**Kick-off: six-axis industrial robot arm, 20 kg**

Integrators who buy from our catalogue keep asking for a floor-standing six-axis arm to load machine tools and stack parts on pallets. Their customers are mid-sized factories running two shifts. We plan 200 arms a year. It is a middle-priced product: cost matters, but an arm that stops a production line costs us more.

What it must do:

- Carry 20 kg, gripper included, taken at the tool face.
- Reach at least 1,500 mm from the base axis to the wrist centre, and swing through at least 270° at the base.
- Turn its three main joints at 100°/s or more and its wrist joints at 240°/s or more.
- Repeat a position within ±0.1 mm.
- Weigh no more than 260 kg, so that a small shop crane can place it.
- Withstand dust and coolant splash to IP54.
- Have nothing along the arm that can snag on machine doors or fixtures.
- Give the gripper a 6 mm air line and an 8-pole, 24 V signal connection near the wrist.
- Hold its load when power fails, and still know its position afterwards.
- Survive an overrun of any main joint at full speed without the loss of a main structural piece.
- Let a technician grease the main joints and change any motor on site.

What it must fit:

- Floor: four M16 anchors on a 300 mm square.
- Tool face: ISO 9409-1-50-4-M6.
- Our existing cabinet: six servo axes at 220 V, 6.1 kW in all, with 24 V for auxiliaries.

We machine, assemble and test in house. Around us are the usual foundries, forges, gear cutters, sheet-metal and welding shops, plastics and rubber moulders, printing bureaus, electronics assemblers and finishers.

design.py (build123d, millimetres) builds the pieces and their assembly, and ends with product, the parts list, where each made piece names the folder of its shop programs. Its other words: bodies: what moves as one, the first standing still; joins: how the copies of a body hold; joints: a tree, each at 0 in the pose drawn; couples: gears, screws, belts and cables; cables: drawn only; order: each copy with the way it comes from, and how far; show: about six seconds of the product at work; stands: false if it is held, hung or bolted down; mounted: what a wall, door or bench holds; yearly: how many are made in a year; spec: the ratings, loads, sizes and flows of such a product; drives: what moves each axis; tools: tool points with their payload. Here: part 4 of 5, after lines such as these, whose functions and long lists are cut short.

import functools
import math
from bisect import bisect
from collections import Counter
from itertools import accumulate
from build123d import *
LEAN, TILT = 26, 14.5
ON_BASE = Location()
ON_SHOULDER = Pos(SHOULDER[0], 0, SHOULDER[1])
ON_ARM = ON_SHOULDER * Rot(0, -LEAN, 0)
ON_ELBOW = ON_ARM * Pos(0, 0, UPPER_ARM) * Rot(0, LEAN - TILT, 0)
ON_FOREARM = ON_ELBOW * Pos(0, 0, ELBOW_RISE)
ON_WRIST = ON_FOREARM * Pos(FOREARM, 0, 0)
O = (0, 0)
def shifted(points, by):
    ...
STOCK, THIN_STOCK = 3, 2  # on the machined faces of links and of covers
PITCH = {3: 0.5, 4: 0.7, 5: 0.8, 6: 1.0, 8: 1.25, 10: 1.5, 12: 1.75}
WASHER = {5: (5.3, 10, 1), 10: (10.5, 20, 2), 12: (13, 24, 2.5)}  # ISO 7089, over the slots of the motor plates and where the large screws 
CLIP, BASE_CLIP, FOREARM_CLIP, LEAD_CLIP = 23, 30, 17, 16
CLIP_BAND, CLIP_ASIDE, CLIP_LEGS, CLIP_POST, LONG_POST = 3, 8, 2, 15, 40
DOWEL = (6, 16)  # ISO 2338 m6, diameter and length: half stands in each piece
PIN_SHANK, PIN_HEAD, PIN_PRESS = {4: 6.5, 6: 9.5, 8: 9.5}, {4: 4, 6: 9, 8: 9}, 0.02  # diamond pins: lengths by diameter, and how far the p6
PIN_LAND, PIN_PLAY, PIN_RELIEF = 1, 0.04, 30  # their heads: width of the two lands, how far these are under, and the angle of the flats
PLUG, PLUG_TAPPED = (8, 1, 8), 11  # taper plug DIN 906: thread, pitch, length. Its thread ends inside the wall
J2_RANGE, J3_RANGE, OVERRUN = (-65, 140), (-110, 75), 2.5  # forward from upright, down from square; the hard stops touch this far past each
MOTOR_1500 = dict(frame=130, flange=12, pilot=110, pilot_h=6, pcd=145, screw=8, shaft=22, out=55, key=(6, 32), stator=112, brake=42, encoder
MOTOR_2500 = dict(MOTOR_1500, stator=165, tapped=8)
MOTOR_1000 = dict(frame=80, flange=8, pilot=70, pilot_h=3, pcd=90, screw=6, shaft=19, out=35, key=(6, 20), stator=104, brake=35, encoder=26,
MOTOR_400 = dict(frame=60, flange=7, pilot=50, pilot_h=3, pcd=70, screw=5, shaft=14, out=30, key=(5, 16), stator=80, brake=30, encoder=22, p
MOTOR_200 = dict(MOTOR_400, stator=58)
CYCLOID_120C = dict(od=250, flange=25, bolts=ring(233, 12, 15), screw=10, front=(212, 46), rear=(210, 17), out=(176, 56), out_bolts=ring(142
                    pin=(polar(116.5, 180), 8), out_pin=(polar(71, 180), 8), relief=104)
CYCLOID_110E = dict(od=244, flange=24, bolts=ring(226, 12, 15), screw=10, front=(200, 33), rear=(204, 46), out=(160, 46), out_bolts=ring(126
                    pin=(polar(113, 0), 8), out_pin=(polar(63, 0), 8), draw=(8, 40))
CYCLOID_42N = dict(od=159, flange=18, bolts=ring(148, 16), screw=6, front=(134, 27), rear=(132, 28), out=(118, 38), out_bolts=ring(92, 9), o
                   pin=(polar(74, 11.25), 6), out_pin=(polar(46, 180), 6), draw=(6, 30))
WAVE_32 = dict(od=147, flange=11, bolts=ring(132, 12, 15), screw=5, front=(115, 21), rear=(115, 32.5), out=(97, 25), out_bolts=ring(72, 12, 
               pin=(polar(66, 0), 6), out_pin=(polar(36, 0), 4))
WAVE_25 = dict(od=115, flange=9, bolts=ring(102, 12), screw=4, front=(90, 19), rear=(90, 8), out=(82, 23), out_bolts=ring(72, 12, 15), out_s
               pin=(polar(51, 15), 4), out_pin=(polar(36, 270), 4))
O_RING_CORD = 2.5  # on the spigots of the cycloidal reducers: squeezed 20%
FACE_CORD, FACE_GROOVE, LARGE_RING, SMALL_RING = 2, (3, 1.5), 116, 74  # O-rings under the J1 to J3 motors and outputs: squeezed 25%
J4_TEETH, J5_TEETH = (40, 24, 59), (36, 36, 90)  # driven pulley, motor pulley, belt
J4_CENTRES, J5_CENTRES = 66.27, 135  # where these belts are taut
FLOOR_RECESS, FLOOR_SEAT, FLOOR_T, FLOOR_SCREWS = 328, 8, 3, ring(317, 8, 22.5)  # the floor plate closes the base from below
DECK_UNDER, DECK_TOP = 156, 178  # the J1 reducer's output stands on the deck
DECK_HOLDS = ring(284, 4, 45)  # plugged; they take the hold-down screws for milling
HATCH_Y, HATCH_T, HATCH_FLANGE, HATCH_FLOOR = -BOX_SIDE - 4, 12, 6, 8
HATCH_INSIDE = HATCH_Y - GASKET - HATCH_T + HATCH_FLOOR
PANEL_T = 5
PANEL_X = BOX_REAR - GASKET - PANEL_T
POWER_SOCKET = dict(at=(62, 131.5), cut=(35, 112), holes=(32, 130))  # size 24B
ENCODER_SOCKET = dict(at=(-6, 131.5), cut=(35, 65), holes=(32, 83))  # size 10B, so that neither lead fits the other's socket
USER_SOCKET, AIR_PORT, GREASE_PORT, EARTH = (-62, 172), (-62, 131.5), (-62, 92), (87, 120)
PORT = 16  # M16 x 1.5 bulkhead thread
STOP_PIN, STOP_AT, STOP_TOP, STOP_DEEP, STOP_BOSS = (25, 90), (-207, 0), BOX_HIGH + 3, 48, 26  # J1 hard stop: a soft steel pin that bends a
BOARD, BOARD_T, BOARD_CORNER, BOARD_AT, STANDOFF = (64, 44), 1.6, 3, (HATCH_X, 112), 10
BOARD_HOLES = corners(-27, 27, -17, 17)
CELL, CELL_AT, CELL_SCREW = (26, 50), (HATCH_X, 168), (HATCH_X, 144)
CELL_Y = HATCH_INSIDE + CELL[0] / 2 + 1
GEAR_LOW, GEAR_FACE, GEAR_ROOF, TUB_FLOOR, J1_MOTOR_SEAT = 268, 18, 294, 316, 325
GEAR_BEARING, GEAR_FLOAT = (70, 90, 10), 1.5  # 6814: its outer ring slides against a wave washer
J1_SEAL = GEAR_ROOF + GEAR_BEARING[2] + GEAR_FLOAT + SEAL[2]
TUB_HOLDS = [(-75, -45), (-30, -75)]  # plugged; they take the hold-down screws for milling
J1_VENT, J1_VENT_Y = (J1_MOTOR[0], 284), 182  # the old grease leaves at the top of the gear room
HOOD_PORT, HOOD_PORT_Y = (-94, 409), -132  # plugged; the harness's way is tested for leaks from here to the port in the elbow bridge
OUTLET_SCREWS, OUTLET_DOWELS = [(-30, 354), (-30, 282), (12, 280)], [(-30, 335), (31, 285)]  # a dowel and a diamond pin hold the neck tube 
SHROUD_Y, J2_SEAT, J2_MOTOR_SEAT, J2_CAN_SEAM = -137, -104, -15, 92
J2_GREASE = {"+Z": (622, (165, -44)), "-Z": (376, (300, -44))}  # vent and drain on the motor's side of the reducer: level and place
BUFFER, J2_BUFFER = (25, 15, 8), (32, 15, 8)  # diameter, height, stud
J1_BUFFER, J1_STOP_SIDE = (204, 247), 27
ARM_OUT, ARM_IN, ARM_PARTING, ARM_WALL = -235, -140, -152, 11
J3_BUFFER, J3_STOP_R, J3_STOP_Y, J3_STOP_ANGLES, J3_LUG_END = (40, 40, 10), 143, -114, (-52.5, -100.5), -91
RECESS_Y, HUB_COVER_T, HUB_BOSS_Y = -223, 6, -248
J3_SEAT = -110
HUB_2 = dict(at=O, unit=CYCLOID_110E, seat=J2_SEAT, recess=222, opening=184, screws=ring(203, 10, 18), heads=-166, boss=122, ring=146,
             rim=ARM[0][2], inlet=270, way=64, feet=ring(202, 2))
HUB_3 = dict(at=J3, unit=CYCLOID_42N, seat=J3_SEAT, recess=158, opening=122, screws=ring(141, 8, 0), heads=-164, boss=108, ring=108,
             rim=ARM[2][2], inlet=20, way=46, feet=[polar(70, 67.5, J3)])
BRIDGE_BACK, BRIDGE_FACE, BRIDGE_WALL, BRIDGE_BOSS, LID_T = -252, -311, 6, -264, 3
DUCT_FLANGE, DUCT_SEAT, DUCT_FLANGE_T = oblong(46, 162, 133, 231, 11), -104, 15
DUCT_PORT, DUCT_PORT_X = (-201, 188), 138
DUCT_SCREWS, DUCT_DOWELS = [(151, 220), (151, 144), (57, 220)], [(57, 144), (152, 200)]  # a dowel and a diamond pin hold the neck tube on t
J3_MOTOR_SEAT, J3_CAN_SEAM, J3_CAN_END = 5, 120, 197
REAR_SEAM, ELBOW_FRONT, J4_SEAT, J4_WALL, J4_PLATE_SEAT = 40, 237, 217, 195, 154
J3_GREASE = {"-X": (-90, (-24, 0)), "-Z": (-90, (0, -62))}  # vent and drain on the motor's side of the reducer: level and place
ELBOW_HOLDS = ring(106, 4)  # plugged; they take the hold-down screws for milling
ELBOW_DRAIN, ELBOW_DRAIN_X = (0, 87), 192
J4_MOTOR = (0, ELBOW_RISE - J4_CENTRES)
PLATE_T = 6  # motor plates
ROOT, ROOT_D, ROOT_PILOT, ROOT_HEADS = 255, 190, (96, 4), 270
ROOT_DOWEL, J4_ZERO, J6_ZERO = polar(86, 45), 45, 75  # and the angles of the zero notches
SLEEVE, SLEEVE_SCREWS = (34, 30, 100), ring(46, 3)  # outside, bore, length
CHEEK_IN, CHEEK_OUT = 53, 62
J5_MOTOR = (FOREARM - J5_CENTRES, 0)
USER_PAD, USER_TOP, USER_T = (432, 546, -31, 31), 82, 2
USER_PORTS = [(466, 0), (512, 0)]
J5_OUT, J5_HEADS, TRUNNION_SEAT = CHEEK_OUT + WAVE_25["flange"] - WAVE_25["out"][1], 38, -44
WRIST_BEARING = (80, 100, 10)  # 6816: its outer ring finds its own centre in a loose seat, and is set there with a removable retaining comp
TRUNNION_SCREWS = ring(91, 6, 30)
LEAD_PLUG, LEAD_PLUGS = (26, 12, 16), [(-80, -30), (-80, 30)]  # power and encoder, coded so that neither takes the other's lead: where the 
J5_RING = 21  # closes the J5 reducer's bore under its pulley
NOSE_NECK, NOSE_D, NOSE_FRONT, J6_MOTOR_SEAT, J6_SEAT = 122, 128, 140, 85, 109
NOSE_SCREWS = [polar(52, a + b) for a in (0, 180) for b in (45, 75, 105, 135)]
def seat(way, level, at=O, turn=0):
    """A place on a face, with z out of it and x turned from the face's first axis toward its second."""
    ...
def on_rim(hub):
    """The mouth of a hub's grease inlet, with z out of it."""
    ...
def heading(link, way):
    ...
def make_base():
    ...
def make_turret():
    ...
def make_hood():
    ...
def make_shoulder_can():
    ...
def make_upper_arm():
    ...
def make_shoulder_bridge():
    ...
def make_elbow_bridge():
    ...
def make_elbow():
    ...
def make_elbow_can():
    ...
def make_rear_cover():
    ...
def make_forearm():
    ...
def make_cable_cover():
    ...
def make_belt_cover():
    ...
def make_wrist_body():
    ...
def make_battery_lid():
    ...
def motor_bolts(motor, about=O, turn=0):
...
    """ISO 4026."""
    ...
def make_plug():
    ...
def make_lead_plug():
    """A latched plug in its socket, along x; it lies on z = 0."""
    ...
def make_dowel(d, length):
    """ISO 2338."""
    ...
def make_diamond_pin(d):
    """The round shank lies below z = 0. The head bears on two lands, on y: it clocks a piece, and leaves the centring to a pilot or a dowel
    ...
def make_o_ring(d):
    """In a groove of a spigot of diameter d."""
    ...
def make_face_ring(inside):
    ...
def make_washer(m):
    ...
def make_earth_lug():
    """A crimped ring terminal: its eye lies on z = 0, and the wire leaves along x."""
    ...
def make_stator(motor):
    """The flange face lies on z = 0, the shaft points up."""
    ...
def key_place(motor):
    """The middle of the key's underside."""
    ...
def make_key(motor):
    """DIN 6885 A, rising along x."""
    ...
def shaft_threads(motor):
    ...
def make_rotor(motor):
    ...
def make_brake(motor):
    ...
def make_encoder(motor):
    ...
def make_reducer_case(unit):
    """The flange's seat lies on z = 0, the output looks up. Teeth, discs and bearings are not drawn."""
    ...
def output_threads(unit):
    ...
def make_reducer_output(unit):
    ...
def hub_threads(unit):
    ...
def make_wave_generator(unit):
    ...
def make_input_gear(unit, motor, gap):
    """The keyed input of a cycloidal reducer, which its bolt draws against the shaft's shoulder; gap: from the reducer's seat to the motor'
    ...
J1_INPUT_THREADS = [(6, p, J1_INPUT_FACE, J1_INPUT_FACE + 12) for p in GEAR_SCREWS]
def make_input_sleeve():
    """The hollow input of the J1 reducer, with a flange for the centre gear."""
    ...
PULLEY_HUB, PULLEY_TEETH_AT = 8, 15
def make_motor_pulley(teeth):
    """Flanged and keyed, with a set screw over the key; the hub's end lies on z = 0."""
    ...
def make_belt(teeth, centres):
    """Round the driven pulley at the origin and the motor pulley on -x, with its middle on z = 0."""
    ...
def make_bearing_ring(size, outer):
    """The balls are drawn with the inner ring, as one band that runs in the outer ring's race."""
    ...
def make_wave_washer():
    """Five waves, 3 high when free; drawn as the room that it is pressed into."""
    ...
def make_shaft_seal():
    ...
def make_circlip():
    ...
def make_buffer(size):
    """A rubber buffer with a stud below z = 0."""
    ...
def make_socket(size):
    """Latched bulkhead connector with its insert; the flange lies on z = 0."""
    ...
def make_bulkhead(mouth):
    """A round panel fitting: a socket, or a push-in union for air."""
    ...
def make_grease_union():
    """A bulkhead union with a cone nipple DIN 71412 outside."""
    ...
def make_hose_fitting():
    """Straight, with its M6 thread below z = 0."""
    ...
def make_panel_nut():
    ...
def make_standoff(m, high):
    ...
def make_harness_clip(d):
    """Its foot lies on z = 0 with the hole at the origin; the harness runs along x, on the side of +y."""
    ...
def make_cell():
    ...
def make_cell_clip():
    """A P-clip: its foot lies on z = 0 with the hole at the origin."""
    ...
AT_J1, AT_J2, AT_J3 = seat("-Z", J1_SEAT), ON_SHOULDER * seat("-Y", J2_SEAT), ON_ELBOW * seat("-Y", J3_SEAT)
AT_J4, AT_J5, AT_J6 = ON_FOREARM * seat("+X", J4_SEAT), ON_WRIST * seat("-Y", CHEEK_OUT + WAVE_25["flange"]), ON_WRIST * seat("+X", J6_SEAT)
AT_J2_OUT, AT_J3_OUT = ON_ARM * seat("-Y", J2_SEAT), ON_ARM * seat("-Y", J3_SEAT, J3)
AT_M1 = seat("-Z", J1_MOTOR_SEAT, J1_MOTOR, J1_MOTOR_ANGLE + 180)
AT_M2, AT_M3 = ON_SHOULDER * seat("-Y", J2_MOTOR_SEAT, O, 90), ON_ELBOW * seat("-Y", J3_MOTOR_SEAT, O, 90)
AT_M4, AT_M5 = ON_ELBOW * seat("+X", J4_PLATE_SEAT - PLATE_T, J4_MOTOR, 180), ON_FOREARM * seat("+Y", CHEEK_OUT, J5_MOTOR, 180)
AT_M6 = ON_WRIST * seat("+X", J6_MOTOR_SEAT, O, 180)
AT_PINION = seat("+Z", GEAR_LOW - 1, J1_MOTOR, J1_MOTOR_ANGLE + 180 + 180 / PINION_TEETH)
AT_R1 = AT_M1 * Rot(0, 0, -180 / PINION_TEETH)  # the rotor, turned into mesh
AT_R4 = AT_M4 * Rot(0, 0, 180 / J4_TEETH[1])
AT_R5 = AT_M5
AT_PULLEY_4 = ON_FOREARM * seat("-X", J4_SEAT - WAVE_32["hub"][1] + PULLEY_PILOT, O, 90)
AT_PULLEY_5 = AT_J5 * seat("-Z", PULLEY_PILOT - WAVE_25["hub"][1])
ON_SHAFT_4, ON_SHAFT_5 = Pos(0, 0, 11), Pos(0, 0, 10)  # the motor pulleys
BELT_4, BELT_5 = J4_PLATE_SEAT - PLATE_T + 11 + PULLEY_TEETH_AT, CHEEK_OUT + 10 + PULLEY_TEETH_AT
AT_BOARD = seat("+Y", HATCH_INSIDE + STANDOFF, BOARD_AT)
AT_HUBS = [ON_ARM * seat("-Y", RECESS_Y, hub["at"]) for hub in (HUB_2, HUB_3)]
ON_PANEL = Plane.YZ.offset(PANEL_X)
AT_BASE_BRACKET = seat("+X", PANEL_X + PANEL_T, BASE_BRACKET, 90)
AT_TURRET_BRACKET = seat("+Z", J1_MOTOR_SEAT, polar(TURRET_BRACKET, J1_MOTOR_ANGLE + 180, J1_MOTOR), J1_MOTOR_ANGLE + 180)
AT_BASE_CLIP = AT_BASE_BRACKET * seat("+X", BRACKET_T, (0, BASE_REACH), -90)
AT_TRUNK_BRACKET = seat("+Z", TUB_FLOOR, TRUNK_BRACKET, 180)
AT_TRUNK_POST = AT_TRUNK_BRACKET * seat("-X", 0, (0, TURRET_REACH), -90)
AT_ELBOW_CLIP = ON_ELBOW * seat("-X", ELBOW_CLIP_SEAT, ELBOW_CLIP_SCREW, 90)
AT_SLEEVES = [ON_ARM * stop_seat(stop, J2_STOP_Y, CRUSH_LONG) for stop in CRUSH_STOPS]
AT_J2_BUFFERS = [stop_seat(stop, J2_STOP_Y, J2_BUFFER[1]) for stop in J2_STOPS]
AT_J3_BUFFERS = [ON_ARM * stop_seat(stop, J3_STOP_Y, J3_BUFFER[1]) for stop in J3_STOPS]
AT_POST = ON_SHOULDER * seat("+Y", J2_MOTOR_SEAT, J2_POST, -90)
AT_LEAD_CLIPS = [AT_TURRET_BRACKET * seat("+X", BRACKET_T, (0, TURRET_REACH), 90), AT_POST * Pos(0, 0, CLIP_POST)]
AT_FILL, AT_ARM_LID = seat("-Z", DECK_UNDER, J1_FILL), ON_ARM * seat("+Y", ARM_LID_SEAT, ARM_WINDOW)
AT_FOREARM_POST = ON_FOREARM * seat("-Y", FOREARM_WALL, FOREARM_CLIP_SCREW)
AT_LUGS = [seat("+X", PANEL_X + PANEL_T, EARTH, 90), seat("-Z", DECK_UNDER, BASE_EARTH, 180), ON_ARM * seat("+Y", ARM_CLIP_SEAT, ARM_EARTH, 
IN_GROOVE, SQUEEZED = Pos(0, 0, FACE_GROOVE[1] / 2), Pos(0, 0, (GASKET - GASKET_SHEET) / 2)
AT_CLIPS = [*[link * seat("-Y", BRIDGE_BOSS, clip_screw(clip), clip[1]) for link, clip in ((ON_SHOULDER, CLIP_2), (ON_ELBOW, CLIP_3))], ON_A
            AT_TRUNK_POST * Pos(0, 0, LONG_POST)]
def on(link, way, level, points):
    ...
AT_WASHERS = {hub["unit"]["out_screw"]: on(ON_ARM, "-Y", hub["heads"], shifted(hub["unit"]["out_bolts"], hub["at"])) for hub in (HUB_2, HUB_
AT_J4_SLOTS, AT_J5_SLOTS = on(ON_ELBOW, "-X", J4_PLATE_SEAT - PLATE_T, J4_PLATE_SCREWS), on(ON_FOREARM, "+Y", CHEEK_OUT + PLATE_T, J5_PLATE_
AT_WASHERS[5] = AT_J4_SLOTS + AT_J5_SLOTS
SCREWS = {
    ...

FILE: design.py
    "J5 output": ("wrist", 4, 16, on(ON_WRIST, "-Y", J5_HEADS, WAVE_25["out_bolts"])),
    "trunnion": ("wrist", 3, 10, on(ON_WRIST, "-Y", TRUNNION_SEAT - 4, TRUNNION_SCREWS)),
    "J6 motor": ("wrist", 5, 16, on(AT_M6, "-Z", -MOTOR_200["flange"], motor_bolts(MOTOR_200))),
    "nose": ("wrist", 5, 16, on(ON_WRIST, "+X", NOSE_HEADS, NOSE_SCREWS)),
    "nose cap": ("wrist", 4, 30, on(ON_WRIST, "+X", CAP_HEADS, WAVE_25["bolts"])),
    "tool flange": ("flange", 4, 10, on(ON_WRIST, "+X", TOOL_HEADS, WAVE_25["out_bolts"])),
}
# Screw plugs: body and seats.
PLUGS = {
    "deck": ("base", on(ON_BASE, "+Z", DECK_TOP - 2, DECK_HOLDS)),
    "tub": ("turret", on(ON_BASE, "+Z", TUB_FLOOR, TUB_HOLDS)),
    "turret grease": ("turret", [seat("+Y", J1_VENT_Y, J1_VENT), *[seat(way, *place) for way, place in J2_GREASE.items()]]),
    "hubs": ("upper arm", on(ON_ARM, "+Y", ARM_IN, HUB_2["feet"] + HUB_3["feet"])),
    "hub grease": ("upper arm", [ON_ARM * on_rim(hub) * Pos(0, 0, -0.3) for hub in (HUB_2, HUB_3)]),
    "elbow": ("elbow", on(ON_ELBOW, "+Y", J3_MOTOR_SEAT + STOCK, ELBOW_HOLDS)),
    "elbow grease": ("elbow", [*[ON_ELBOW * seat(way, *place) for way, place in J3_GREASE.items()], ON_ELBOW * seat("+X", ELBOW_DRAIN_X, ELBOW_DRAIN)]),
    "hood": ("turret", on(ON_BASE, "-Y", HOOD_PORT_Y, [HOOD_PORT])),
    "duct": ("elbow", on(ON_ELBOW, "+X", DUCT_PORT_X, [DUCT_PORT])),
}


def clocking(link, way, level, at, about=O):
    """The seat of a diamond pin, with x along the line from what centres the piece."""
    return [link * seat(way, level, at, math.degrees(math.atan2(at[1] - about[1], at[0] - about[0])))]


def reducer_pins(axis, unit, case_body, at_case, out_body, at_out, by_front=False, driven=None):
    """One clocks the case and one the output. by_front: the case is bolted on by the front of its flange.
    driven: the piece on a strain wave unit's output. It takes that pin's shank, so that no press loads the unit's bearing."""
    (case_pin, case_d), (out_pin, out_d) = unit["pin"], unit["out_pin"]
    return {f"{axis} case": (case_body, f"{axis} reducer case-1", case_d, clocking(at_case, *(("+Z", unit["flange"]) if by_front else ("-Z", 0)), case_pin)),
            f"{axis} output": (out_body, driven or f"{axis} reducer output-1", out_d, clocking(at_out, "-Z" if driven else "+Z", unit["out"][1], out_pin))}


# Dowels and diamond pins: body, the copy that they are pressed into, diameter, and the mouths of their holes in it.
DOWELS = {
    "shoulder bridge": ("turret", "Turret-1", DOWEL[0], on(ON_BASE, "-Y", BRIDGE_BACK, OUTLET_DOWELS[:1])),
    "elbow bridge": ("elbow", "Elbow housing-1", DOWEL[0], on(ON_ELBOW, "-Y", DUCT_SEAT, DUCT_DOWELS[:1])),
}
PINS = {
    **reducer_pins("J1", CYCLOID_120C, "turret", AT_J1, "base", AT_J1),
    **reducer_pins("J2", CYCLOID_110E, "turret", AT_J2, "upper arm", AT_J2_OUT),
    **reducer_pins("J3", CYCLOID_42N, "elbow", AT_J3, "upper arm", AT_J3_OUT),
    **reducer_pins("J4", WAVE_32, "elbow", AT_J4, "forearm", AT_J4, driven="Root flange-1"),
    **reducer_pins("J5", WAVE_25, "forearm", AT_J5, "wrist", AT_J5, by_front=True, driven="Wrist body-1"),
    **reducer_pins("J6", WAVE_25, "wrist", AT_J6, "flange", AT_J6, driven="Tool flange-1"),
    "shoulder bridge": ("turret", "Turret-1", DOWEL[0], clocking(ON_BASE, "-Y", BRIDGE_BACK, OUTLET_DOWELS[1], OUTLET_DOWELS[0])),
    "elbow bridge": ("elbow", "Elbow housing-1", DOWEL[0], clocking(ON_ELBOW, "-Y", DUCT_SEAT, DUCT_DOWELS[1], DUCT_DOWELS[0])),
    "forearm": ("forearm", "Root flange-1", 6, clocking(ON_FOREARM, "+X", ROOT, ROOT_DOWEL)),
}
BUFFERS = [seat("-Y", -J1_STOP_SIDE, J1_BUFFER), seat("+Y", J1_STOP_SIDE, J1_BUFFER)]


def screws(m, length):
    return [at * make_screw(m, length) for _, *size, seats in SCREWS.values() if size == [m, length] for at in seats]


def diamond_pins(d):
    return [at * make_diamond_pin(d) for *_, size, seats in PINS.values() if size == d for at in seats]


def over_key(motor, z, length):
    """A set screw that bears on the key."""
    return seat("+X", motor["shaft"] / 2 + motor["key"][0] / 2 - 0.5 + length, (0, z))


if __name__ == "__main__":
    seal, neck_tube, motor_plate, nut, crush_sleeve = make_shaft_seal(), make_neck_tube(), make_motor_plate(), make_panel_nut(), make_crush_sleeve()
    user_socket, air_union, buffer, standoff = make_bulkhead(11), make_bulkhead(6), make_buffer(BUFFER), make_standoff(3, STANDOFF)
    wave_case, wave_output, wave_input = make_reducer_case(WAVE_25), make_reducer_output(WAVE_25), make_wave_generator(WAVE_25)
    stator, rotor, brake, encoder = make_stator(MOTOR_400), make_rotor(MOTOR_400), make_brake(MOTOR_400), make_encoder(MOTOR_400)
    panel_ports, user_ports = on(ON_BASE, "-X", PANEL_X, [USER_SOCKET, AIR_PORT, GREASE_PORT]), on(ON_FOREARM, "+Z", USER_TOP + USER_T, USER_PORTS)
    assembly = Compound(children=[
        # base
        ON_BASE * make_base(),  # Base-1
        Pos(0, 0, DECK_UNDER - CABLE_TUBE[0]) * make_cable_tube(),  # Cable tube-1
        Location(ON_PANEL.offset(PANEL_T)) * SQUEEZED * make_panel_gasket(),  # Panel gasket-1
        Location(ON_PANEL) * make_connector_plate(),  # Connector plate-1
        seat("-X", PANEL_X, POWER_SOCKET["at"], 180) * make_socket(POWER_SOCKET),  # Power socket-1
        seat("-X", PANEL_X, ENCODER_SOCKET["at"]) * make_socket(ENCODER_SOCKET),  # Encoder socket-1
        *[at * user_socket for at in (panel_ports[0], user_ports[0])],  # User socket
        *[at * air_union for at in (panel_ports[1], user_ports[1])],  # Air union
        panel_ports[2] * make_grease_union(),  # Grease union-1
        AT_FILL * make_hose_fitting(),  # Hose fitting-1
        *[at * Pos(0, 0, -3 - t) * nut for ports, t in ((panel_ports, PANEL_T), (user_ports, USER_T)) for at in ports],  # Panel nut
        seat("-Y", HATCH_Y) * SQUEEZED * make_lid_gasket(),  # Lid gasket-1
        ON_BASE * make_battery_lid(),  # Battery lid-1
        *[at * standoff for at in on(ON_BASE, "+Y", HATCH_INSIDE, shifted(BOARD_HOLES, BOARD_AT))],  # Standoff
        AT_BOARD * make_battery_board(),  # Battery board-1
        seat("+Y", CELL_Y, CELL_AT) * make_cell(),  # Backup cell-1
        seat("+Y", HATCH_INSIDE, CELL_SCREW, 180) * make_cell_clip(),  # Cell clip-1
        Pos(0, 0, FLOOR_SEAT - FLOOR_T) * make_floor_plate(),  # Floor plate-1
        Pos(*STOP_AT, STOP_TOP - STOP_DEEP) * make_dowel(*STOP_PIN),  # Stop pin-1
        # J1
        AT_J1 * make_reducer_case(CYCLOID_120C),  # J1 reducer case-1
        AT_J1 * make_reducer_output(CYCLOID_120C),  # J1 reducer output-1
        AT_J1 * make_input_sleeve(),  # J1 reducer input-1
        AT_J1 * Pos(0, 0, -8) * make_o_ring(CYCLOID_120C["rear"][0]),  # J1 O-ring-1
        Pos(0, 0, GEAR_LOW) * make_centre_gear(),  # Centre gear-1
        Pos(0, 0, GEAR_ROOF) * make_bearing_ring(GEAR_BEARING, False),  # Gear bearing inner-1
        Pos(0, 0, GEAR_ROOF) * make_bearing_ring(GEAR_BEARING, True),  # Gear bearing outer-1
        Pos(0, 0, GEAR_ROOF + GEAR_BEARING[2]) * make_wave_washer(),  # Wave washer-1
        ON_BASE * make_turret(),  # Turret-1
        *[at * seal for at in (seat("-Z", J1_SEAL), *[hub * seat("-Z", RECESS_Y - HUB_BOSS_Y - 0.5) for hub in AT_HUBS])],  # Shaft seal
        AT_M1 * make_stator(MOTOR_1500),  # J1 motor stator-1
        AT_R1 * make_rotor(MOTOR_1500),  # J1 motor rotor-1
        AT_M1 * make_brake(MOTOR_1500),  # J1 motor brake-1
        AT_M1 * make_encoder(MOTOR_1500),  # J1 motor encoder-1
        *[at * IN_GROOVE * make_face_ring(LARGE_RING) for at in (AT_M1, AT_M2, seat("-Z", DECK_TOP))],  # Large face ring
        *[at * key_place(MOTOR_1500) * make_key(MOTOR_1500) for at in (AT_R1, AT_M2)],  # Key 6x32
        AT_PINION * make_pinion(),  # Pinion-1
        AT_PINION * over_key(MOTOR_1500, PINION_SCREW, 6) * make_set_screw(5, 6),  # Set screw M5x6-1
        ON_BASE * make_hood(),  # Hood-1
        *[at * buffer for at in BUFFERS],  # Stop buffer
        *[at * make_plug() for _, seats in PLUGS.values() for at in seats],  # Screw plug
        # J2
        AT_J2 * make_reducer_case(CYCLOID_110E),  # J2 reducer case-1
        AT_J2_OUT * make_reducer_output(CYCLOID_110E),  # J2 reducer output-1
        AT_J2 * Rot(0, 0, 90) * make_input_gear(CYCLOID_110E, MOTOR_2500, J2_MOTOR_SEAT - J2_SEAT),  # J2 reducer input-1
        AT_J2 * Pos(0, 0, -8) * make_o_ring(CYCLOID_110E["rear"][0]),  # J2 O-ring-1
        AT_M2 * make_stator(MOTOR_2500),  # J2 motor stator-1
        AT_M2 * make_rotor(MOTOR_2500),  # J2 motor rotor-1
        AT_M2 * make_brake(MOTOR_2500),  # J2 motor brake-1
        AT_M2 * make_encoder(MOTOR_2500),  # J2 motor encoder-1
        ON_SHOULDER * make_shoulder_can(),  # Shoulder can-1
        ON_SHOULDER * make_shoulder_bridge(),  # Shoulder bridge-1
        ON_SHOULDER * seat("-Y", BRIDGE_FACE) * make_shoulder_lid(),  # Shoulder lid-1
        *[link * seat("+Y", BRIDGE_BOSS) * neck_tube for link in (ON_SHOULDER, ON_ELBOW)],  # Neck tube
        ON_ARM * make_upper_arm(),  # Upper arm-1
        AT_J2_OUT * Pos(0, 0, CYCLOID_110E["out"][1]) * IN_GROOVE * make_face_ring(HUB_2["ring"]),  # J2 output ring-1
        AT_J3_OUT * Pos(0, 0, CYCLOID_42N["out"][1]) * IN_GROOVE * make_face_ring(HUB_3["ring"]),  # J3 output ring-1
        AT_ARM_LID * make_arm_lid(),  # Arm lid-1
        *[at * make_buffer(J2_BUFFER) for at in AT_J2_BUFFERS],  # Shoulder buffer
        *[at * crush_sleeve for at in AT_SLEEVES],  # Crush sleeve
        AT_HUBS[0] * make_shoulder_hub_cover(),  # Shoulder hub cover-1
        AT_HUBS[1] * make_elbow_hub_cover(),  # Elbow hub cover-1
        # J3
        AT_J3 * make_reducer_case(CYCLOID_42N),  # J3 reducer case-1
        AT_J3_OUT * make_reducer_output(CYCLOID_42N),  # J3 reducer output-1
        AT_J3 * Rot(0, 0, 90) * make_input_gear(CYCLOID_42N, MOTOR_1000, J3_MOTOR_SEAT - J3_SEAT),  # J3 reducer input-1
        AT_J3 * Pos(0, 0, -8) * make_o_ring(CYCLOID_42N["rear"][0]),  # J3 O-ring-1
        AT_M3 * make_stator(MOTOR_1000),  # J3 motor stator-1
        AT_M3 * make_rotor(MOTOR_1000),  # J3 motor rotor-1
        AT_M3 * make_brake(MOTOR_1000),  # J3 motor brake-1
        AT_M3 * make_encoder(MOTOR_1000),  # J3 motor encoder-1
        AT_M3 * IN_GROOVE * make_face_ring(SMALL_RING),  # Small face ring-1
        AT_M3 * key_place(MOTOR_1000) * make_key(MOTOR_1000),  # Key 6x20-1
        ON_ELBOW * make_elbow(),  # Elbow housing-1
        ON_ELBOW * make_elbow_can(),  # Elbow can-1
        ON_ELBOW * make_rear_cover(),  # Rear cover-1
        ON_ELBOW * make_elbow_bridge(),  # Elbow bridge-1
        ON_ELBOW * seat("-Y", BRIDGE_FACE) * make_elbow_lid(),  # Elbow lid-1
        *[at * make_buffer(J3_BUFFER) for at in AT_J3_BUFFERS],  # Elbow buffer
        # J4
        AT_J4 * make_reducer_case(WAVE_32),  # J4 reducer case-1
        AT_J4 * make_reducer_output(WAVE_32),  # J4 reducer output-1
        AT_J4 * Rot(0, 0, 90) * make_wave_generator(WAVE_32),  # J4 wave generator-1
        AT_PULLEY_4 * make_j4_pulley(),  # J4 pulley-1
        *[at * stator for at in (AT_M4, AT_M5)],  # Wrist motor stator
        *[at * rotor for at in (AT_R4, AT_R5)],  # Wrist motor rotor
        *[at * brake for at in (AT_M4, AT_M5)],  # Wrist motor brake
        *[at * encoder for at in (AT_M4, AT_M5)],  # Wrist motor encoder
        *[at * key_place(MOTOR_400) * make_key(MOTOR_400) for at in (AT_R4, AT_R5, AT_M6)],  # Key 5x16
        *[at * motor_plate for at in (ON_ELBOW * seat("+X", J4_PLATE_SEAT - PLATE_T, J4_MOTOR, 90), ON_FOREARM * seat("+Y", CHEEK_OUT, J5_MOTOR))],  # Motor plate
        AT_R4 * ON_SHAFT_4 * make_motor_pulley(J4_TEETH[1]),  # J4 motor pulley-1
        *[at * over_key(MOTOR_400, PULLEY_HUB / 2, 5) * make_set_screw(4, 5) for at in (AT_R4 * ON_SHAFT_4, AT_R5 * ON_SHAFT_5)],  # Set screw M4x5
        ON_FOREARM * seat("+X", BELT_4, O, 90) * make_belt(J4_TEETH, J4_CENTRES),  # J4 belt-1
        ON_FOREARM * seat("+X", ROOT_FLANGE) * make_root_flange(),  # Root flange-1
        ON_FOREARM * seat("+X", ROOT + ROOT_PILOT[1] + 3 - SLEEVE[2]) * make_cable_sleeve(),  # Cable sleeve-1
        ON_FOREARM * make_forearm(),  # Forearm-1
        ON_FOREARM * make_cable_cover(),  # Cable cover-1
        ON_FOREARM * make_belt_cover(),  # Belt cover-1
        ON_FOREARM * Pos(0, 0, USER_TOP) * make_user_plate(),  # User plate-1
        # J5
        AT_J5 * wave_case,  # J5 reducer case-1
        AT_J5 * wave_output,  # J5 reducer output-1
        AT_J5 * wave_input,  # J5 wave generator-1
        AT_PULLEY_5 * make_j5_pulley(),  # J5 pulley-1
        AT_PULLEY_5 * Pos(0, 0, PULLEY_PILOT) * IN_GROOVE * make_face_ring(J5_RING),  # J5 pulley ring-1
        AT_R5 * ON_SHAFT_5 * make_motor_pulley(J5_TEETH[1]),  # J5 motor pulley-1
        ON_WRIST * seat("+Y", BELT_5) * make_belt(J5_TEETH, J5_CENTRES),  # J5 belt-1
        ON_WRIST * make_wrist_body(),  # Wrist body-1
        ON_WRIST * seat("-Y", TRUNNION_START) * make_trunnion(),  # Trunnion-1
        ON_WRIST * seat("-Y", TRUNNION_START - TRUNNION_LEDGE) * make_lead_clamp(),  # Lead clamp-1
        ON_WRIST * seat("-Y", SPOOL_START) * make_lead_spool(),  # Lead spool-1
        ON_WRIST * make_lead_case(),  # Lead case-1
        ON_WRIST * seat("-Y", -CHEEK_OUT, LEAD_PLUGS[0]) * make_lead_plug(),  # Lead plug-1
        ON_WRIST * seat("-Y", -CHEEK_OUT, LEAD_PLUGS[1]) * make_lead_plug(),  # Encoder lead plug-1
        ON_WRIST * seat("+Y", -CHEEK_OUT) * make_bearing_ring(WRIST_BEARING, False),  # Wrist bearing inner-1
        ON_WRIST * seat("+Y", -CHEEK_OUT) * make_bearing_ring(WRIST_BEARING, True),  # Wrist bearing outer-1
        ON_WRIST * seat("-Y", -CHEEK_OUT - 0.05) * make_circlip(),  # Circlip-1
        # J6
        AT_M6 * make_stator(MOTOR_200),  # J6 motor stator-1
        AT_M6 * make_rotor(MOTOR_200),  # J6 motor rotor-1
        AT_M6 * make_brake(MOTOR_200),  # J6 motor brake-1
        AT_M6 * make_encoder(MOTOR_200),  # J6 motor encoder-1
        ON_WRIST * seat("+X", J6_MOTOR_SEAT) * make_nose(),  # Nose-1
        AT_J6 * wave_case,  # J6 reducer case-1
        AT_J6 * wave_output,  # J6 reducer output-1
        AT_J6 * Rot(0, 0, 180) * wave_input,  # J6 wave generator-1
        ON_WRIST * seat("+X", CAP_START) * make_nose_cap(),  # Nose cap-1
        ON_WRIST * seat("+X", TOOL_START) * make_tool_flange(),  # Tool flange-1
        # harness
        AT_BASE_BRACKET * make_base_bracket(),  # Base bracket-1
        AT_BASE_CLIP * make_harness_clip(BASE_CLIP),  # Base clip-1
        *[at * make_turret_bracket() for at in (AT_TURRET_BRACKET, AT_TRUNK_BRACKET)],  # Turret bracket
        AT_TRUNK_POST * make_standoff(5, LONG_POST),  # Turret post-1
        *[at * make_harness_clip(LEAD_CLIP) for at in AT_LEAD_CLIPS],  # Lead clip
        *[at * make_harness_clip(CLIP) for at in AT_CLIPS],  # Harness clip
        AT_POST * make_standoff(5, CLIP_POST),  # Clip post-1
        AT_FOREARM_POST * make_standoff(5, LONG_POST),  # Forearm post-1
        *[at * make_harness_clip(FOREARM_CLIP) for at in (AT_FOREARM_POST * Pos(0, 0, LONG_POST), AT_ELBOW_CLIP)],  # Forearm clip
        *[at * make_earth_lug() for at in AT_LUGS],  # Earth lug
        # pins and screws
        *[at * Pos(0, 0, -DOWEL[1] / 2) * make_dowel(*DOWEL) for *_, seats in DOWELS.values() for at in seats],  # Dowel 6x16
        *diamond_pins(4),  # Diamond pin 4
        *diamond_pins(6),  # Diamond pin 6
        *diamond_pins(8),  # Diamond pin 8
        *[at * make_washer(12) for at in AT_WASHERS[12]],  # Washer M12
        *[at * make_washer(10) for at in AT_WASHERS[10]],  # Washer M10

        *[at * make_washer(5) for at in AT_WASHERS[5]],  # Washer M5
        *screws(3, 6),  # Screw M3x6
        *screws(3, 10),  # Screw M3x10
        *screws(3, 12),  # Screw M3x12
        *screws(4, 8),  # Screw M4x8
        *screws(4, 10),  # Screw M4x10
        *screws(4, 12),  # Screw M4x12
        *screws(4, 16),  # Screw M4x16
        *screws(4, 30),  # Screw M4x30
        *screws(5, 6),  # Screw M5x6
        *screws(5, 8),  # Screw M5x8
        *screws(5, 10),  # Screw M5x10
        *screws(5, 12),  # Screw M5x12
        *screws(5, 16),  # Screw M5x16
        *screws(5, 20),  # Screw M5x20
        *screws(5, 25),  # Screw M5x25
        *screws(6, 18),  # Screw M6x18
        *screws(6, 20),  # Screw M6x20
        *screws(6, 22),  # Screw M6x22
        *screws(6, 25),  # Screw M6x25
        *screws(6, 30),  # Screw M6x30
        *screws(8, 25),  # Screw M8x25
        *screws(8, 40),  # Screw M8x40
        *screws(8, 80),  # Screw M8x80
        *screws(10, 30),  # Screw M10x30
        *screws(10, 45),  # Screw M10x45
        *screws(12, 35),  # Screw M12x35
        *screws(12, 40),  # Screw M12x40
    ])


# ================================================================ product
def listed(vector, digits=4):
    return [round(v, digits) + 0.0 for v in vector]


def one(*names):
    return [name + "-1" for name in names]


def numbered(name, *numbers):
    return [f"{name}-{n}" for n in numbers]


def copies_of(sets, name):
    """The copies in each set of screws, dowels, pins or plugs, numbered through."""
    count, copies = Counter(), {}
    for purpose, row in sets.items():
        piece, before = name(*row), count[name(*row)]
        count[piece] += len(row[-1])
        copies[purpose] = numbered(piece, *range(before + 1, count[piece] + 1))
    return copies


SCREW_COPIES = copies_of(SCREWS, lambda _, m, length, seats: f"Screw M{m}x{length}")
DOWEL_COPIES = copies_of(DOWELS, lambda *_: "Dowel {}x{}".format(*DOWEL))
PIN_COPIES = copies_of(PINS, lambda _, into, d, seats: f"Diamond pin {d}")
PLUG_COPIES = copies_of(PLUGS, lambda *_: "Screw plug")


def made(material, finish, *names):
    return {name: {"folder": name.lower().replace(" ", "_"), "material": material, "finish": finish} for name in names}


def bought(name, material, finish, grams, **more):
    return {"bought": name, "material": material, "finish": finish, "grams": grams, **more}


def inside_threads(holes):
    return [{"male": False, "d": m, "pitch": PITCH[m], "from": listed((*p, start)), "to": listed((*p, end))} for m, p, start, end in holes]


def thread(male, d, pitch, start, end):
    return {"male": male, "d": d, "pitch": pitch, "from": [0, 0, start], "to": [0, 0, end]}


def servo(name, sold_as, motor, *grams):
    sold_as = f"AC servo motor {sold_as}, with shaft seal, 24 V holding brake and multi-turn absolute encoder"
    looks = (("stator", "steel", "black paint"), ("rotor", "steel", "bright steel"), ("brake", "steel", "dark grey paint"), ("encoder", "aluminium", "red plastic"))
    tapped_end = {"rotor": {"threads": inside_threads(shaft_threads(motor))}} if "tapped" in motor else {}
    return {f"{name} {part}": bought(sold_as, material, finish, g, **tapped_end.get(part, {})) for (part, material, finish), g in zip(looks, grams)}


def reducer(axis, sold_as, unit, first, threads, *grams):
    return {f"{axis} reducer case": bought(sold_as, "alloy steel", "grey steel", grams[0]),
            f"{axis} reducer output": bought(sold_as, "bearing steel", "bright steel", grams[1], threads=inside_threads(output_threads(unit))),
            f"{axis} {first}": bought(sold_as, "alloy steel", "bright steel", grams[2], **({"threads": inside_threads(threads)} if threads else {}))}


def motor_parts(name, number=1, rotor=True):
    return [f"{name} {part}-{number}" for part in ("stator", "brake", "encoder", "rotor")[:3 + rotor]]


WHITE = "#ececee paint"
# The five links that carry load (turret, upper arm, elbow housing, forearm, wrist body) are heat treated to T6 before they are machined.
PULLEY_THREAD = [{"male": False, "d": 4, "pitch": 0.7, "from": [14, 0, PULLEY_HUB / 2], "to": [9.3, 0, PULLEY_HUB / 2]}]
PIECES = {
    **made("cast iron", WHITE, "Base"),
    **made("aluminium A356", WHITE, "Turret", "Hood", "Shoulder can", "Shoulder bridge", "Upper arm", "Elbow housing", "Elbow can", "Rear cover", "Elbow bridge", "Forearm", "Cable cover", "Belt cover", "Wrist body", "Battery lid"),
    **made("aluminium 6061-T6", WHITE, "Shoulder hub cover", "Elbow hub cover", "Root flange"),
    **made("aluminium 5052-H32", WHITE, "Shoulder lid", "Elbow lid", "Arm lid", "User plate"),
    **made("aluminium 6061-T6", "black anodised aluminium", "Nose", "Nose cap"),
    **made("aluminium 6061-T6", "aluminium", "J4 pulley", "J5 pulley"),
    **made("steel C45", "blackened steel", "Tool flange", "Trunnion", "Cable tube", "Neck tube"),
    **made("case-hardening steel 16MnCr5", "bright steel", "Centre gear", "Pinion"),
    **made("mild steel S235", "zinc steel", "Connector plate", "Floor plate", "Motor plate", "Base bracket", "Turret bracket"),
    **made("rubber NBR", "black rubber", "Panel gasket", "Lid gasket", "Lead clamp"),
    **made("aluminium 6063-T6", "aluminium", "Crush sleeve"),
    **made("acetal (POM)", "white plastic", "Cable sleeve"),
    **made("phenolic laminate", "brown plastic", "Lead spool"),
    **made("PA12", "white plastic", "Lead case"),
    **made("FR4", "green", "Battery board"),
    **servo("J1 motor", "220 V 1.5 kW, 7.2 N m, to 4000 rpm, 130 flange", MOTOR_1500, 4700, 1500, 1500, 300),
    **servo("J2 motor", "220 V 2.5 kW, 11.9 N m, to 4000 rpm, 130 flange", MOTOR_2500, 7100, 2400, 1500, 300),
    **servo("J3 motor", "220 V 1 kW, 3.2 N m, to 5000 rpm, 80 flange", MOTOR_1000, 2200, 700, 700, 150),
    **servo("Wrist motor", "220 V 400 W, 1.27 N m, to 6000 rpm, 60 flange", MOTOR_400, 1000, 320, 400, 80),
    **servo("J6 motor", "220 V 200 W, 0.64 N m, to 6000 rpm, 60 flange", MOTOR_200, 650, 220, 400, 80),
    **reducer("J1", "hollow cycloidal reducer 120C, 36.75 to 1, 1176 N m, tilting moment 3920 N m", CYCLOID_120C, "reducer input", J1_INPUT_THREADS, 9000, 10500, 1600),
    **reducer("J2", "cycloidal reducer 110E, 121 to 1, 1078 N m", CYCLOID_110E, "reducer input", [], 7400, 10000, 650),
    **reducer("J3", "cycloidal reducer 42N, 141 to 1, 412 N m", CYCLOID_42N, "reducer input", [], 2300, 4000, 600),
    **reducer("J4", "strain wave reducer with hollow input shaft in its own bearings, size 32, 50 to 1, 76 N m", WAVE_32, "wave generator", hub_threads(WAVE_32), 3060, 900, 400),
    **reducer("J5", "strain wave reducer, short unit 25 with input bearings, 80 to 1, 63 N m", WAVE_25, "wave generator", hub_threads(WAVE_25), 850, 600, 190),
    **reducer("J6", "strain wave reducer, short unit 25 with input bearings, 50 to 1, 39 N m", WAVE_25, "wave generator", hub_threads(WAVE_25), 850, 600, 190),
    "J4 motor pulley": bought("timing pulley HTD 5M, 24 teeth, 9 mm belt, bore 14, keyway", "aluminium", "aluminium", 42, threads=PULLEY_THREAD),
    "J5 motor pulley": bought("timing pulley HTD 5M, 36 teeth, 9 mm belt, bore 14, keyway", "aluminium", "aluminium", 95, threads=PULLEY_THREAD),
    "J4 belt": bought("timing belt HTD 5M, 9 wide, endless, 295 long, 59 teeth", "rubber", "black rubber", 9, flexible=True),
    "J5 belt": bought("timing belt HTD 5M, 9 wide, endless, 450 long, 90 teeth", "rubber", "black rubber", 14, flexible=True),
    **{f"Gear bearing {part}": bought("ball bearing 6814, 70 x 90 x 10", "bearing steel", "bright steel", 70) for part in ("inner", "outer")},
    **{f"Wrist bearing {part}": bought("sealed ball bearing 6816-2RS, 80 x 100 x 10", "bearing steel", "bright steel", 75) for part in ("inner", "outer")},
    "Wave washer": bought("wave spring washer for a 90 mm bearing seat, 84 x 89.5 x 0.7, five waves, 3 high when free, 125 N at 1.5", "spring steel", "blackened steel", 4, flexible=True),
    "Circlip": bought("external circlip DIN 471, 80 x 2.5", "spring steel", "blackened steel", 27, flexible=True),
    "Shaft seal": bought("rotary shaft seal 60 x 80 x 8, type A, nbr", "rubber", "black rubber", 39),
    **{name: {"bought": f"ORING {d - 4}x{O_RING_CORD}"} for name, d in (("J1 O-ring", CYCLOID_120C["rear"][0]), ("J2 O-ring", CYCLOID_110E["rear"][0]), ("J3 O-ring", CYCLOID_42N["rear"][0]))},
    **{name: {"bought": f"ORING {d}x{FACE_CORD}"} for name, d in (("Large face ring", LARGE_RING), ("Small face ring", SMALL_RING), ("J2 output ring", HUB_2["ring"]), ("J3 output ring", HUB_3["ring"]), ("J5 pulley ring", J5_RING))},
    "Dowel {}x{}".format(*DOWEL): {"bought": "ISO2338 {}x{}".format(*DOWEL)},
    **{f"Diamond pin {d}": bought(f"diamond locating pin, hardened and ground: shank {d} p6 x {PIN_SHANK[d]}, head {d - PIN_PLAY:g} x {PIN_HEAD[d]}", "bearing steel", "bright steel", grams) for d, grams in ((4, 0.9), (6, 3.2), (8, 5.5))},
    "Stop pin": {"bought": "ISO2338 {}x{}".format(*STOP_PIN)},
    **{f"Washer M{m}": {"bought": f"ISO7089 M{m}", "finish": "zinc steel"} for m in WASHER},
    "Earth lug": bought("crimp ring terminal M5, 1.5 mm2", "copper", "nickel", 1),
    **{f"Key {w}x{long}": bought(f"parallel key DIN 6885 A {w} x {w} x {long}", "steel C45", "bright steel", round(w * w * long * 0.0075, 1)) for w, long in (MOTOR_1500["key"], MOTOR_1000["key"], MOTOR_400["key"])},
    "Stop buffer": bought("polyurethane stop buffer 25 x 15, M8 stud", "rubber", "light grey rubber", 18, threads=[thread(True, 8, 1.25, 0, -11)]),
    "Shoulder buffer": bought("polyurethane stop buffer 32 x 15, M8 stud", "rubber", "light grey rubber", 28, threads=[thread(True, 8, 1.25, 0, -11)]),
    "Elbow buffer": bought("polyurethane stop buffer 40 x 40, M10 stud, 125 J over 20 mm", "rubber", "#dcdcde rubber", 85, threads=[thread(True, 10, 1.5, 0, -14)]),
    **{name: bought(f"latched in-line plug and socket, 8 poles, 250 V 5 A, keyed, coding {code}", "PA6", "black plastic", 7) for name, code in (("Lead plug", "X"), ("Encoder lead plug", "Y"))},
    "Power socket": bought("latched modular bulkhead connector size 24B, 500 V: 12 poles of 40 A, 12 of 16 A, 12 of 10 A, and earth", "aluminium", "grey paint", 420),
    "Encoder socket": bought("latched bulkhead connector size 10B, 42 poles, signal", "aluminium", "grey paint", 200),
    "User socket": bought("M12 panel socket, 8 poles, M16 x 1.5", "brass", "nickel", 16, threads=[thread(True, PORT, 1.5, 0, -14)]),
    "Air union": bought("push-in bulkhead union, 6 mm tube, M16 x 1.5, 10 bar", "brass", "nickel", 22, threads=[thread(True, PORT, 1.5, 0, -14)]),
    "Grease union": bought("bulkhead union with grease nipple, 6 mm tube, M16 x 1.5", "brass", "nickel", 26, threads=[thread(True, PORT, 1.5, 0, -14)]),
    "Hose fitting": bought("straight push-in fitting for grease, 6 mm tube, M6, with sealing ring", "brass", "nickel", 12, threads=[thread(True, 6, 1, 0, -6)]),
    "Panel nut": bought("panel nut M16 x 1.5", "brass", "nickel", 3, threads=[thread(False, PORT, 1.5, 0, 3)]),
    "Standoff": bought("hexagon standoff M3 x 10, male and female", "brass", "brass", 2, threads=[thread(True, 3, 0.5, 0, -4), thread(False, 3, 0.5, STANDOFF, STANDOFF - 7)]),
    **{name: bought(f"hexagon standoff M5 x {high}, male and female", "steel", "zinc steel", round(0.42 * high), threads=[thread(True, 5, 0.8, 0, -6), thread(False, 5, 0.8, high, high - 7)])
       for name, high in (("Clip post", CLIP_POST), ("Forearm post", LONG_POST), ("Turret post", LONG_POST))},
    **{name: bought(f"rubber-lined steel P-clip for a {d} mm harness, M5", "steel", "black rubber", d // 2) for name, d in (("Harness clip", CLIP), ("Base clip", BASE_CLIP), ("Lead clip", LEAD_CLIP), ("Forearm clip", FOREARM_CLIP))},
    "Backup cell": bought("primary lithium cell ER26500, 3.6 V 8.5 Ah, with lead and plug", "steel", "blue plastic", 55),
    "Cell clip": bought("P-clip 26 mm, nylon", "PA6", "black plastic", 3),
    "Screw plug": bought("taper screw plug DIN906 M8x1, steel, hexagon socket 4", "mild steel S235", "blackened steel", 2.5,
                         threads=[{**thread(True, *PLUG[:2], 0, -PLUG[2]), "taper": "1:16"}]),  # set with thread sealant
    "Set screw M5x6": {"bought": "ISO4026 M5x6"},
    "Set screw M4x5": {"bought": "ISO4026 M4x5"},
    **{f"Screw M{m}x{length}": {"bought": f"ISO4762 M{m}x{length}", "finish": "zinc steel"} for _, m, length, _ in SCREWS.values()},
}

WASHERS = {m: numbered(f"Washer M{m}", *range(1, len(seats) + 1)) for m, seats in AT_WASHERS.items()}
J4_WASHERS, J5_WASHERS = WASHERS[5][:len(AT_J4_SLOTS)], WASHERS[5][len(AT_J4_SLOTS):]
BODIES = {
    "base": one("Base"),
    "turret": [*one("Turret", "J1 reducer case", "J1 O-ring", "Gear bearing outer", "Wave washer", "Shaft seal", "Hood", "J2 reducer case", "J2 O-ring", "Shoulder can", "Shoulder bridge", "Shoulder lid", "Neck tube", "Harness clip"),
               *motor_parts("J1 motor", rotor=False), *motor_parts("J2 motor", rotor=False), *numbered("Large face ring", 1, 2), *numbered("Stop buffer", 1, 2), *numbered("Shoulder buffer", 1, 2),
               *numbered("Turret bracket", 1, 2), *one("Clip post", "Turret post"), "Harness clip-4", *numbered("Lead clip", 1, 2)],
    "upper arm": [*one("Upper arm", "J2 reducer output", "J3 reducer output", "Shoulder hub cover", "Elbow hub cover", "J2 output ring", "J3 output ring", "Arm lid"), *numbered("Shaft seal", 2, 3),
                  "Harness clip-3", "Earth lug-3", *numbered("Crush sleeve", 1, 2), *numbered("Elbow buffer", 1, 2), *WASHERS[12], *WASHERS[10]],
    "elbow": [*one("Elbow housing", "J3 reducer case", "J3 O-ring", "Elbow can", "Rear cover", "Elbow bridge", "Elbow lid", "Small face ring", "J4 reducer case", "Motor plate", "J4 belt"), "Neck tube-2", "Harness clip-2",
              *motor_parts("J3 motor", rotor=False), *motor_parts("Wrist motor", 1, False), "Forearm clip-2", *J4_WASHERS],
    "forearm": [*one("Forearm", "Root flange", "J4 reducer output", "Cable sleeve", "Cable cover", "Belt cover", "User plate", "J5 reducer case", "J5 belt", "Wrist bearing outer", "Forearm post", "Forearm clip"), "Motor plate-2", "User socket-2", "Air union-2",
                *numbered("Panel nut", 4, 5), *motor_parts("Wrist motor", 2, False), *one("Lead case", "Lead plug", "Encoder lead plug"), *J5_WASHERS],
    "wrist": [*one("Wrist body", "J5 reducer output", "Trunnion", "Lead clamp", "Lead spool", "Wrist bearing inner", "Circlip", "Nose", "Nose cap", "J6 reducer case"), *motor_parts("J6 motor", rotor=False)],
    "flange": one("Tool flange", "J6 reducer output"),
    "J1 input": one("J1 reducer input", "Centre gear", "Gear bearing inner"),
    "J1 rotor": one("J1 motor rotor", "Key 6x32", "Pinion", "Set screw M5x6"),
    "J2 rotor": [*one("J2 motor rotor", "J2 reducer input"), "Key 6x32-2"],
    "J3 rotor": one("J3 motor rotor", "J3 reducer input", "Key 6x20"),
    "J4 input": one("J4 wave generator", "J4 pulley"),
    "J4 rotor": one("Wrist motor rotor", "Key 5x16", "J4 motor pulley", "Set screw M4x5"),
    "J5 input": one("J5 wave generator", "J5 pulley", "J5 pulley ring"),
    "J5 rotor": ["Wrist motor rotor-2", "Key 5x16-2", "J5 motor pulley-1", "Set screw M4x5-2"],
    "J6 rotor": [*one("J6 motor rotor", "J6 wave generator"), "Key 5x16-3"],
}
for sets, copies in ((SCREWS, SCREW_COPIES), (DOWELS, DOWEL_COPIES), (PINS, PIN_COPIES), (PLUGS, PLUG_COPIES)):
    for purpose, (name, *_) in sets.items():
        BODIES[name] += copies[purpose]


def hinge(name, carrier, moves, at, link, way, span=None):
    return {"name": name, "type": "hinge", "on": carrier, "moves": moves, "at": listed(at.position), "axis": listed(heading(link, way), 7), **({"range": span} if span else {})}


# The ranges are the controller's. Buffers stand just past both ends of J1, J2 and J3; the wrist axes have no hard stop, as is usual.
FOLDED = LEAN - TILT  # how far the elbow stands closed from square
JOINTS = [
    hinge("J1", "base", "turret", AT_J1, ON_BASE, "+Z", [-155, 155]),
    hinge("J2", "turret", "upper arm", AT_J2, ON_BASE, "+Y", [LEAN + end for end in J2_RANGE]),
    hinge("J3", "upper arm", "elbow", AT_J3, ON_BASE, "+Y", [end - FOLDED for end in J3_RANGE]),
    hinge("J4", "elbow", "forearm", AT_J4, ON_ELBOW, "+X", [-180, 180]),
    hinge("J5", "forearm", "wrist", ON_WRIST, ON_BASE, "+Y", [-115, 115]),
    hinge("J6", "wrist", "flange", AT_J6, ON_ELBOW, "+X", [-360, 360]),
    hinge("J1 input", "turret", "J1 input", AT_J1, ON_BASE, "+Z"),
    hinge("J1 rotor", "turret", "J1 rotor", AT_M1, ON_BASE, "+Z"),
    hinge("J2 rotor", "turret", "J2 rotor", AT_M2, ON_BASE, "+Y"),
    hinge("J3 rotor", "elbow", "J3 rotor", AT_M3, ON_BASE, "+Y"),
    hinge("J4 input", "elbow", "J4 input", AT_J4, ON_ELBOW, "+X"),
    hinge("J4 rotor", "elbow", "J4 rotor", AT_M4, ON_ELBOW, "+X"),
    hinge("J5 input", "forearm", "J5 input", AT_J5, ON_BASE, "+Y"),
    hinge("J5 rotor", "forearm", "J5 rotor", AT_M5, ON_BASE, "+Y"),
    hinge("J6 rotor", "wrist", "J6 rotor", AT_M6, ON_ELBOW, "+X"),
]


def put(copies, link, way, travel=150):
    return {"put": copies if isinstance(copies, list) else [copies], "from": listed(heading(link, way), 7), "travel": travel}


def fasten(*purposes, travel=None):
    return [put(SCREW_COPIES[p], SCREWS[p][3][0], "+Z", travel or SCREWS[p][2] + 5) for p in purposes]


def pin(*purposes):
    """Presses in the diamond pin, and the dowel if there is one."""
    return [put(copies[p], sets[p][3][0], "+Z", 20) for p in purposes for sets, copies in ((DOWELS, DOWEL_COPIES), (PINS, PIN_COPIES)) if p in sets]


def plug(purpose, travel=20):
    return [put(copy, at, "+Z", travel) for copy, at in zip(PLUG_COPIES[purpose], PLUGS[purpose][1])]


def group(name, first, *steps):
    """Pieces that are built together on the bench."""
    return {"group": name, "steps": [{"put": first if isinstance(first, list) else [first]}, *steps]}


def stretched(copy):
    return {"put": [copy], "in_place": "opened"}


def reducer_group(axis, first, *steps):
    """A reducer, made ready with the pins that are pressed into it."""
    parts = one(*[f"{axis} {part}" for part in ("reducer case", "reducer output", *first)])
    return group(f"{axis} reducer", parts, *pin(*[p for p, (_, into, *_) in PINS.items() if into in parts]), *steps)


# Covers that have no gasket close on their machined faces with a bead of liquid sealant, which is left undrawn
# The belts are endless: each is looped on while its motor plate is slack, and tensioned by sliding the plate
# The J2 and J3 input gears come loose with their reducers; each is bolted to its motor's shaft and goes in with it.
ORDER = [
    {"put": one("Base")},
    put("Cable tube-1", ON_BASE, "-Z", 340), put("Earth lug-2", ON_BASE, "-Z", 170), *fasten("base earth", travel=170), put("Hose fitting-1", ON_BASE, "-Z", 170),
    *fasten("box earth"), *plug("deck", 80), put("Stop pin-1", ON_BASE, "+Z", 70),
    reducer_group("J1", ["reducer input"], stretched("J1 O-ring-1"), put("Centre gear-1", ON_BASE, "+Z"), *fasten("centre gear"), put(one("Gear bearing inner", "Gear bearing outer"), ON_BASE, "+Z")),
    group("turret", "Turret-1", put("Shaft seal-1", ON_BASE, "-Z"), put("Wave washer-1", ON_BASE, "-Z"), put("@J1 reducer", ON_BASE, "-Z"), *fasten("J1 case"),
          *[put(f"Stop buffer-{k + 1}", at, "+Z", 20) for k, at in enumerate(BUFFERS)], *[put(f"Shoulder buffer-{k + 1}", at, "+Z", 20) for k, at in enumerate(AT_J2_BUFFERS)],
          *plug("tub", 150), *plug("turret grease"), *pin("shoulder bridge")),
    put("Large face ring-3", ON_BASE, "+Z", 160), put("@turret", ON_BASE, "+Z", 200), *fasten("J1 output"),
    group("J1 motor", motor_parts("J1 motor"), put("Key 6x32-1", AT_R1, "+X", 80), put("Pinion-1", ON_BASE, "-Z"), put("Set screw M5x6-1", AT_PINION, "+X", 80)),
    put("Turret bracket-1", ON_BASE, "+Z", 320), *fasten("turret bracket", travel=320), put("Lead clip-1", AT_LEAD_CLIPS[0], "+Z", 320), *fasten("J1 lead clip", travel=320),
    put("Large face ring-1", ON_BASE, "+Z", 320), put("@J1 motor", ON_BASE, "+Z", 400), *fasten("J1 motor"),
    group("trunk clip", "Turret bracket-2", put("Turret post-1", AT_TRUNK_POST, "+Z", 20), put("Harness clip-4", AT_TRUNK_POST, "+Z", 20), *fasten("trunk clip", travel=40)),
    put("@trunk clip", ON_BASE, "+Z", 320), *fasten("trunk bracket", travel=320),
    reducer_group("J2", [], stretched("J2 O-ring-1")),
    put("@J2 reducer", ON_BASE, "-Y", 260), *fasten("J2 case"), put("Clip post-1", ON_BASE, "+Y"), {"put": ["Lead clip-2"], "path": [[0, 15, 0], [60, 0, 0], [0, 150, 0]]}, *fasten("J2 lead clip", travel=150),
    group("J2 motor", motor_parts("J2 motor"), put("Key 6x32-2", AT_M2, "+X", 80), put("J2 reducer input-1", AT_M2, "+Z"), *fasten("J2 input gear", travel=100)),
    put("Large face ring-2", ON_BASE, "+Y", 260), put("@J2 motor", ON_BASE, "+Y", 320), *fasten("J2 motor"),
    group("upper arm", "Upper arm-1", *plug("hubs"), *plug("hub grease"), put(one("J2 output ring", "J3 output ring"), ON_BASE, "+Y", 60), put(numbered("Crush sleeve", 1, 2), ON_BASE, "+Y", 60),
          *[put(copy, at, "+Z", 85) for copy, at in zip(SCREW_COPIES["crush sleeves"], SCREWS["crush sleeves"][3])], *[put(f"Elbow buffer-{k + 1}", at, "+Z", 20) for k, at in enumerate(AT_J3_BUFFERS)]),
    put("@upper arm", ON_BASE, "-Y"), put(WASHERS[12], ON_BASE, "-Y", 100), *fasten("J2 output"),
    # the elbow, with the J3 and J4 drives
    reducer_group("J3", [], stretched("J3 O-ring-1")),
    group("J3 motor", motor_parts("J3 motor"), put("Key 6x20-1", AT_M3, "+X", 60), put("J3 reducer input-1", AT_M3, "+Z"), *fasten("J3 input gear", travel=130)),
    reducer_group("J4", ["wave generator"], put("J4 pulley-1", ON_ELBOW, "-X"), *fasten("J4 pulley")),
    group("J4 motor", motor_parts("Wrist motor", 1), put("Motor plate-1", AT_M4, "+Z"), *fasten("J4 motor"), put("Key 5x16-1", AT_R4, "+X", 60), put("J4 motor pulley-1", AT_M4, "+Z"), put("Set screw M4x5-1", AT_R4, "+X", 70)),
    group("root flange", "Root flange-1", *pin("J4 output", "forearm")),
    group("elbow", "Elbow housing-1", put("@J3 reducer", ON_BASE, "-Y", 180), *fasten("J3 case"), *plug("elbow", 150), *plug("elbow grease"), *pin("elbow bridge"),
          put("Small face ring-1", ON_BASE, "+Y"), put("@J3 motor", ON_BASE, "+Y", 280), *fasten("J3 motor"),
          put("@J4 reducer", ON_ELBOW, "+X"), *fasten("J4 case"), {"put": ["@J4 motor"], "path": [listed(heading(ON_ELBOW, way) * far) for way, far in (("-X", 45), ("+Z", 16), ("-X", 240))]},
          {"put": one("J4 belt"), "in_place": "wound"}, put(J4_WASHERS, ON_ELBOW, "-X", 20), *fasten("J4 plate"),
          put("@root flange", ON_ELBOW, "+X"), *fasten("J4 output"), put("Cable sleeve-1", ON_ELBOW, "+X"), *fasten("sleeve"), put("Forearm clip-2", ON_ELBOW, "-X", 110), *fasten("J4 clip", travel=110)),
    put("@elbow", ON_BASE, "+Y", 200), put(WASHERS[10], ON_BASE, "-Y", 100), *fasten("J3 output"),
    # the forearm and the wrist
    group("J5 pulley", "J5 pulley-1", put("J5 pulley ring-1", ON_BASE, "-Y", 20)),
    reducer_group("J5", ["wave generator"], put("@J5 pulley", ON_BASE, "+Y"), *fasten("J5 pulley")),
    group("J5 motor", motor_parts("Wrist motor", 2), put("Motor plate-2", AT_M5, "+Z"), *fasten("J5 motor"), put("Key 5x16-2", AT_R5, "+X", 60), put("J5 motor pulley-1", AT_M5, "+Z"), put("Set screw M4x5-2", AT_R5, "+X", 70)),
    group("J6 motor", motor_parts("J6 motor"), put("Key 5x16-3", AT_M6, "+X", 60), put("Nose-1", AT_M6, "+Z"), *fasten("J6 motor")),
    reducer_group("J6", ["wave generator"]),
    group("wrist body", "Wrist body-1", *pin("J5 output")), group("tool flange", "Tool flange-1", *pin("J6 output")),
    group("lead case", "Lead case-1", put(one("Lead plug", "Encoder lead plug"), ON_BASE, "+Y", 30)),
    group("user plate", "User plate-1", put(["User socket-2", "Air union-2"], ON_ELBOW, "+Z", 30), put(numbered("Panel nut", 4, 5), ON_ELBOW, "-Z", 30)),
    group("forearm", "Forearm-1", put("Forearm post-1", ON_BASE, "-Y", 170), {"put": one("Forearm clip"), "path": [listed(heading(ON_ELBOW, way) * far) for way, far in (("+X", 90), ("-Y", 130))]}, *fasten("forearm clip", travel=120),
          put("@wrist body", ON_ELBOW, "+X", 200), put("@J5 reducer", ON_BASE, "+Y"), *fasten("J5 case", "J5 output"),
          put("@J6 motor", ON_ELBOW, "+X", 200), *fasten("nose"), put("@J6 reducer", ON_ELBOW, "+X"), put("Nose cap-1", ON_ELBOW, "+X"), *fasten("nose cap"),
          put("@tool flange", ON_ELBOW, "+X"), *fasten("tool flange"), put("Trunnion-1", ON_BASE, "-Y"), *fasten("trunnion"), put(one("Wrist bearing inner", "Wrist bearing outer"), ON_BASE, "-Y"), stretched("Circlip-1"),
          put("Lead clamp-1", ON_BASE, "-Y", 60), put("Lead spool-1", ON_BASE, "-Y", 60), put("@lead case", ON_BASE, "-Y", 60), *fasten("lead case", travel=60),
          put("@J5 motor", ON_BASE, "+Y", 200), {"put": one("J5 belt"), "in_place": "wound"}, put(J5_WASHERS, ON_BASE, "+Y", 20), *fasten("J5 plate")),
    put("@forearm", ON_ELBOW, "+X"),
    *[{"put": SCREW_COPIES["forearm"][2 * k:2 * k + 2], "path": [listed(heading(ON_ELBOW, "+X") * 32), listed(heading(ON_ELBOW, way) * 80)]} for k, way in enumerate(("+Y", "+Z", "-Y", "-Z"))],  # in by the flutes
    # the harness's way, then every cover
    put("Earth lug-3", ON_BASE, "+Y", 90), *fasten("arm earth", travel=90), put("Harness clip-3", ON_BASE, "+Y", 90), *fasten("arm clip", travel=90), put("Arm lid-1", ON_BASE, "+Y", 20), *fasten("arm lid"),
    put(one("Shoulder hub cover", "Elbow hub cover"), ON_BASE, "-Y"), *fasten("hub covers"), put(numbered("Shaft seal", 2, 3), ON_BASE, "-Y"),
    group("shoulder bridge", "Shoulder bridge-1", put("Neck tube-1", ON_BASE, "+Y", 50)), put("@shoulder bridge", ON_BASE, "-Y"), *fasten("shoulder bridge"),
    group("elbow bridge", "Elbow bridge-1", put("Neck tube-2", ON_BASE, "+Y", 200), *plug("duct")), put("@elbow bridge", ON_BASE, "-Y", 240), *fasten("elbow bridge"),
    put(numbered("Harness clip", 1, 2), ON_BASE, "-Y"), *fasten("shoulder clip", "elbow clip", travel=100),
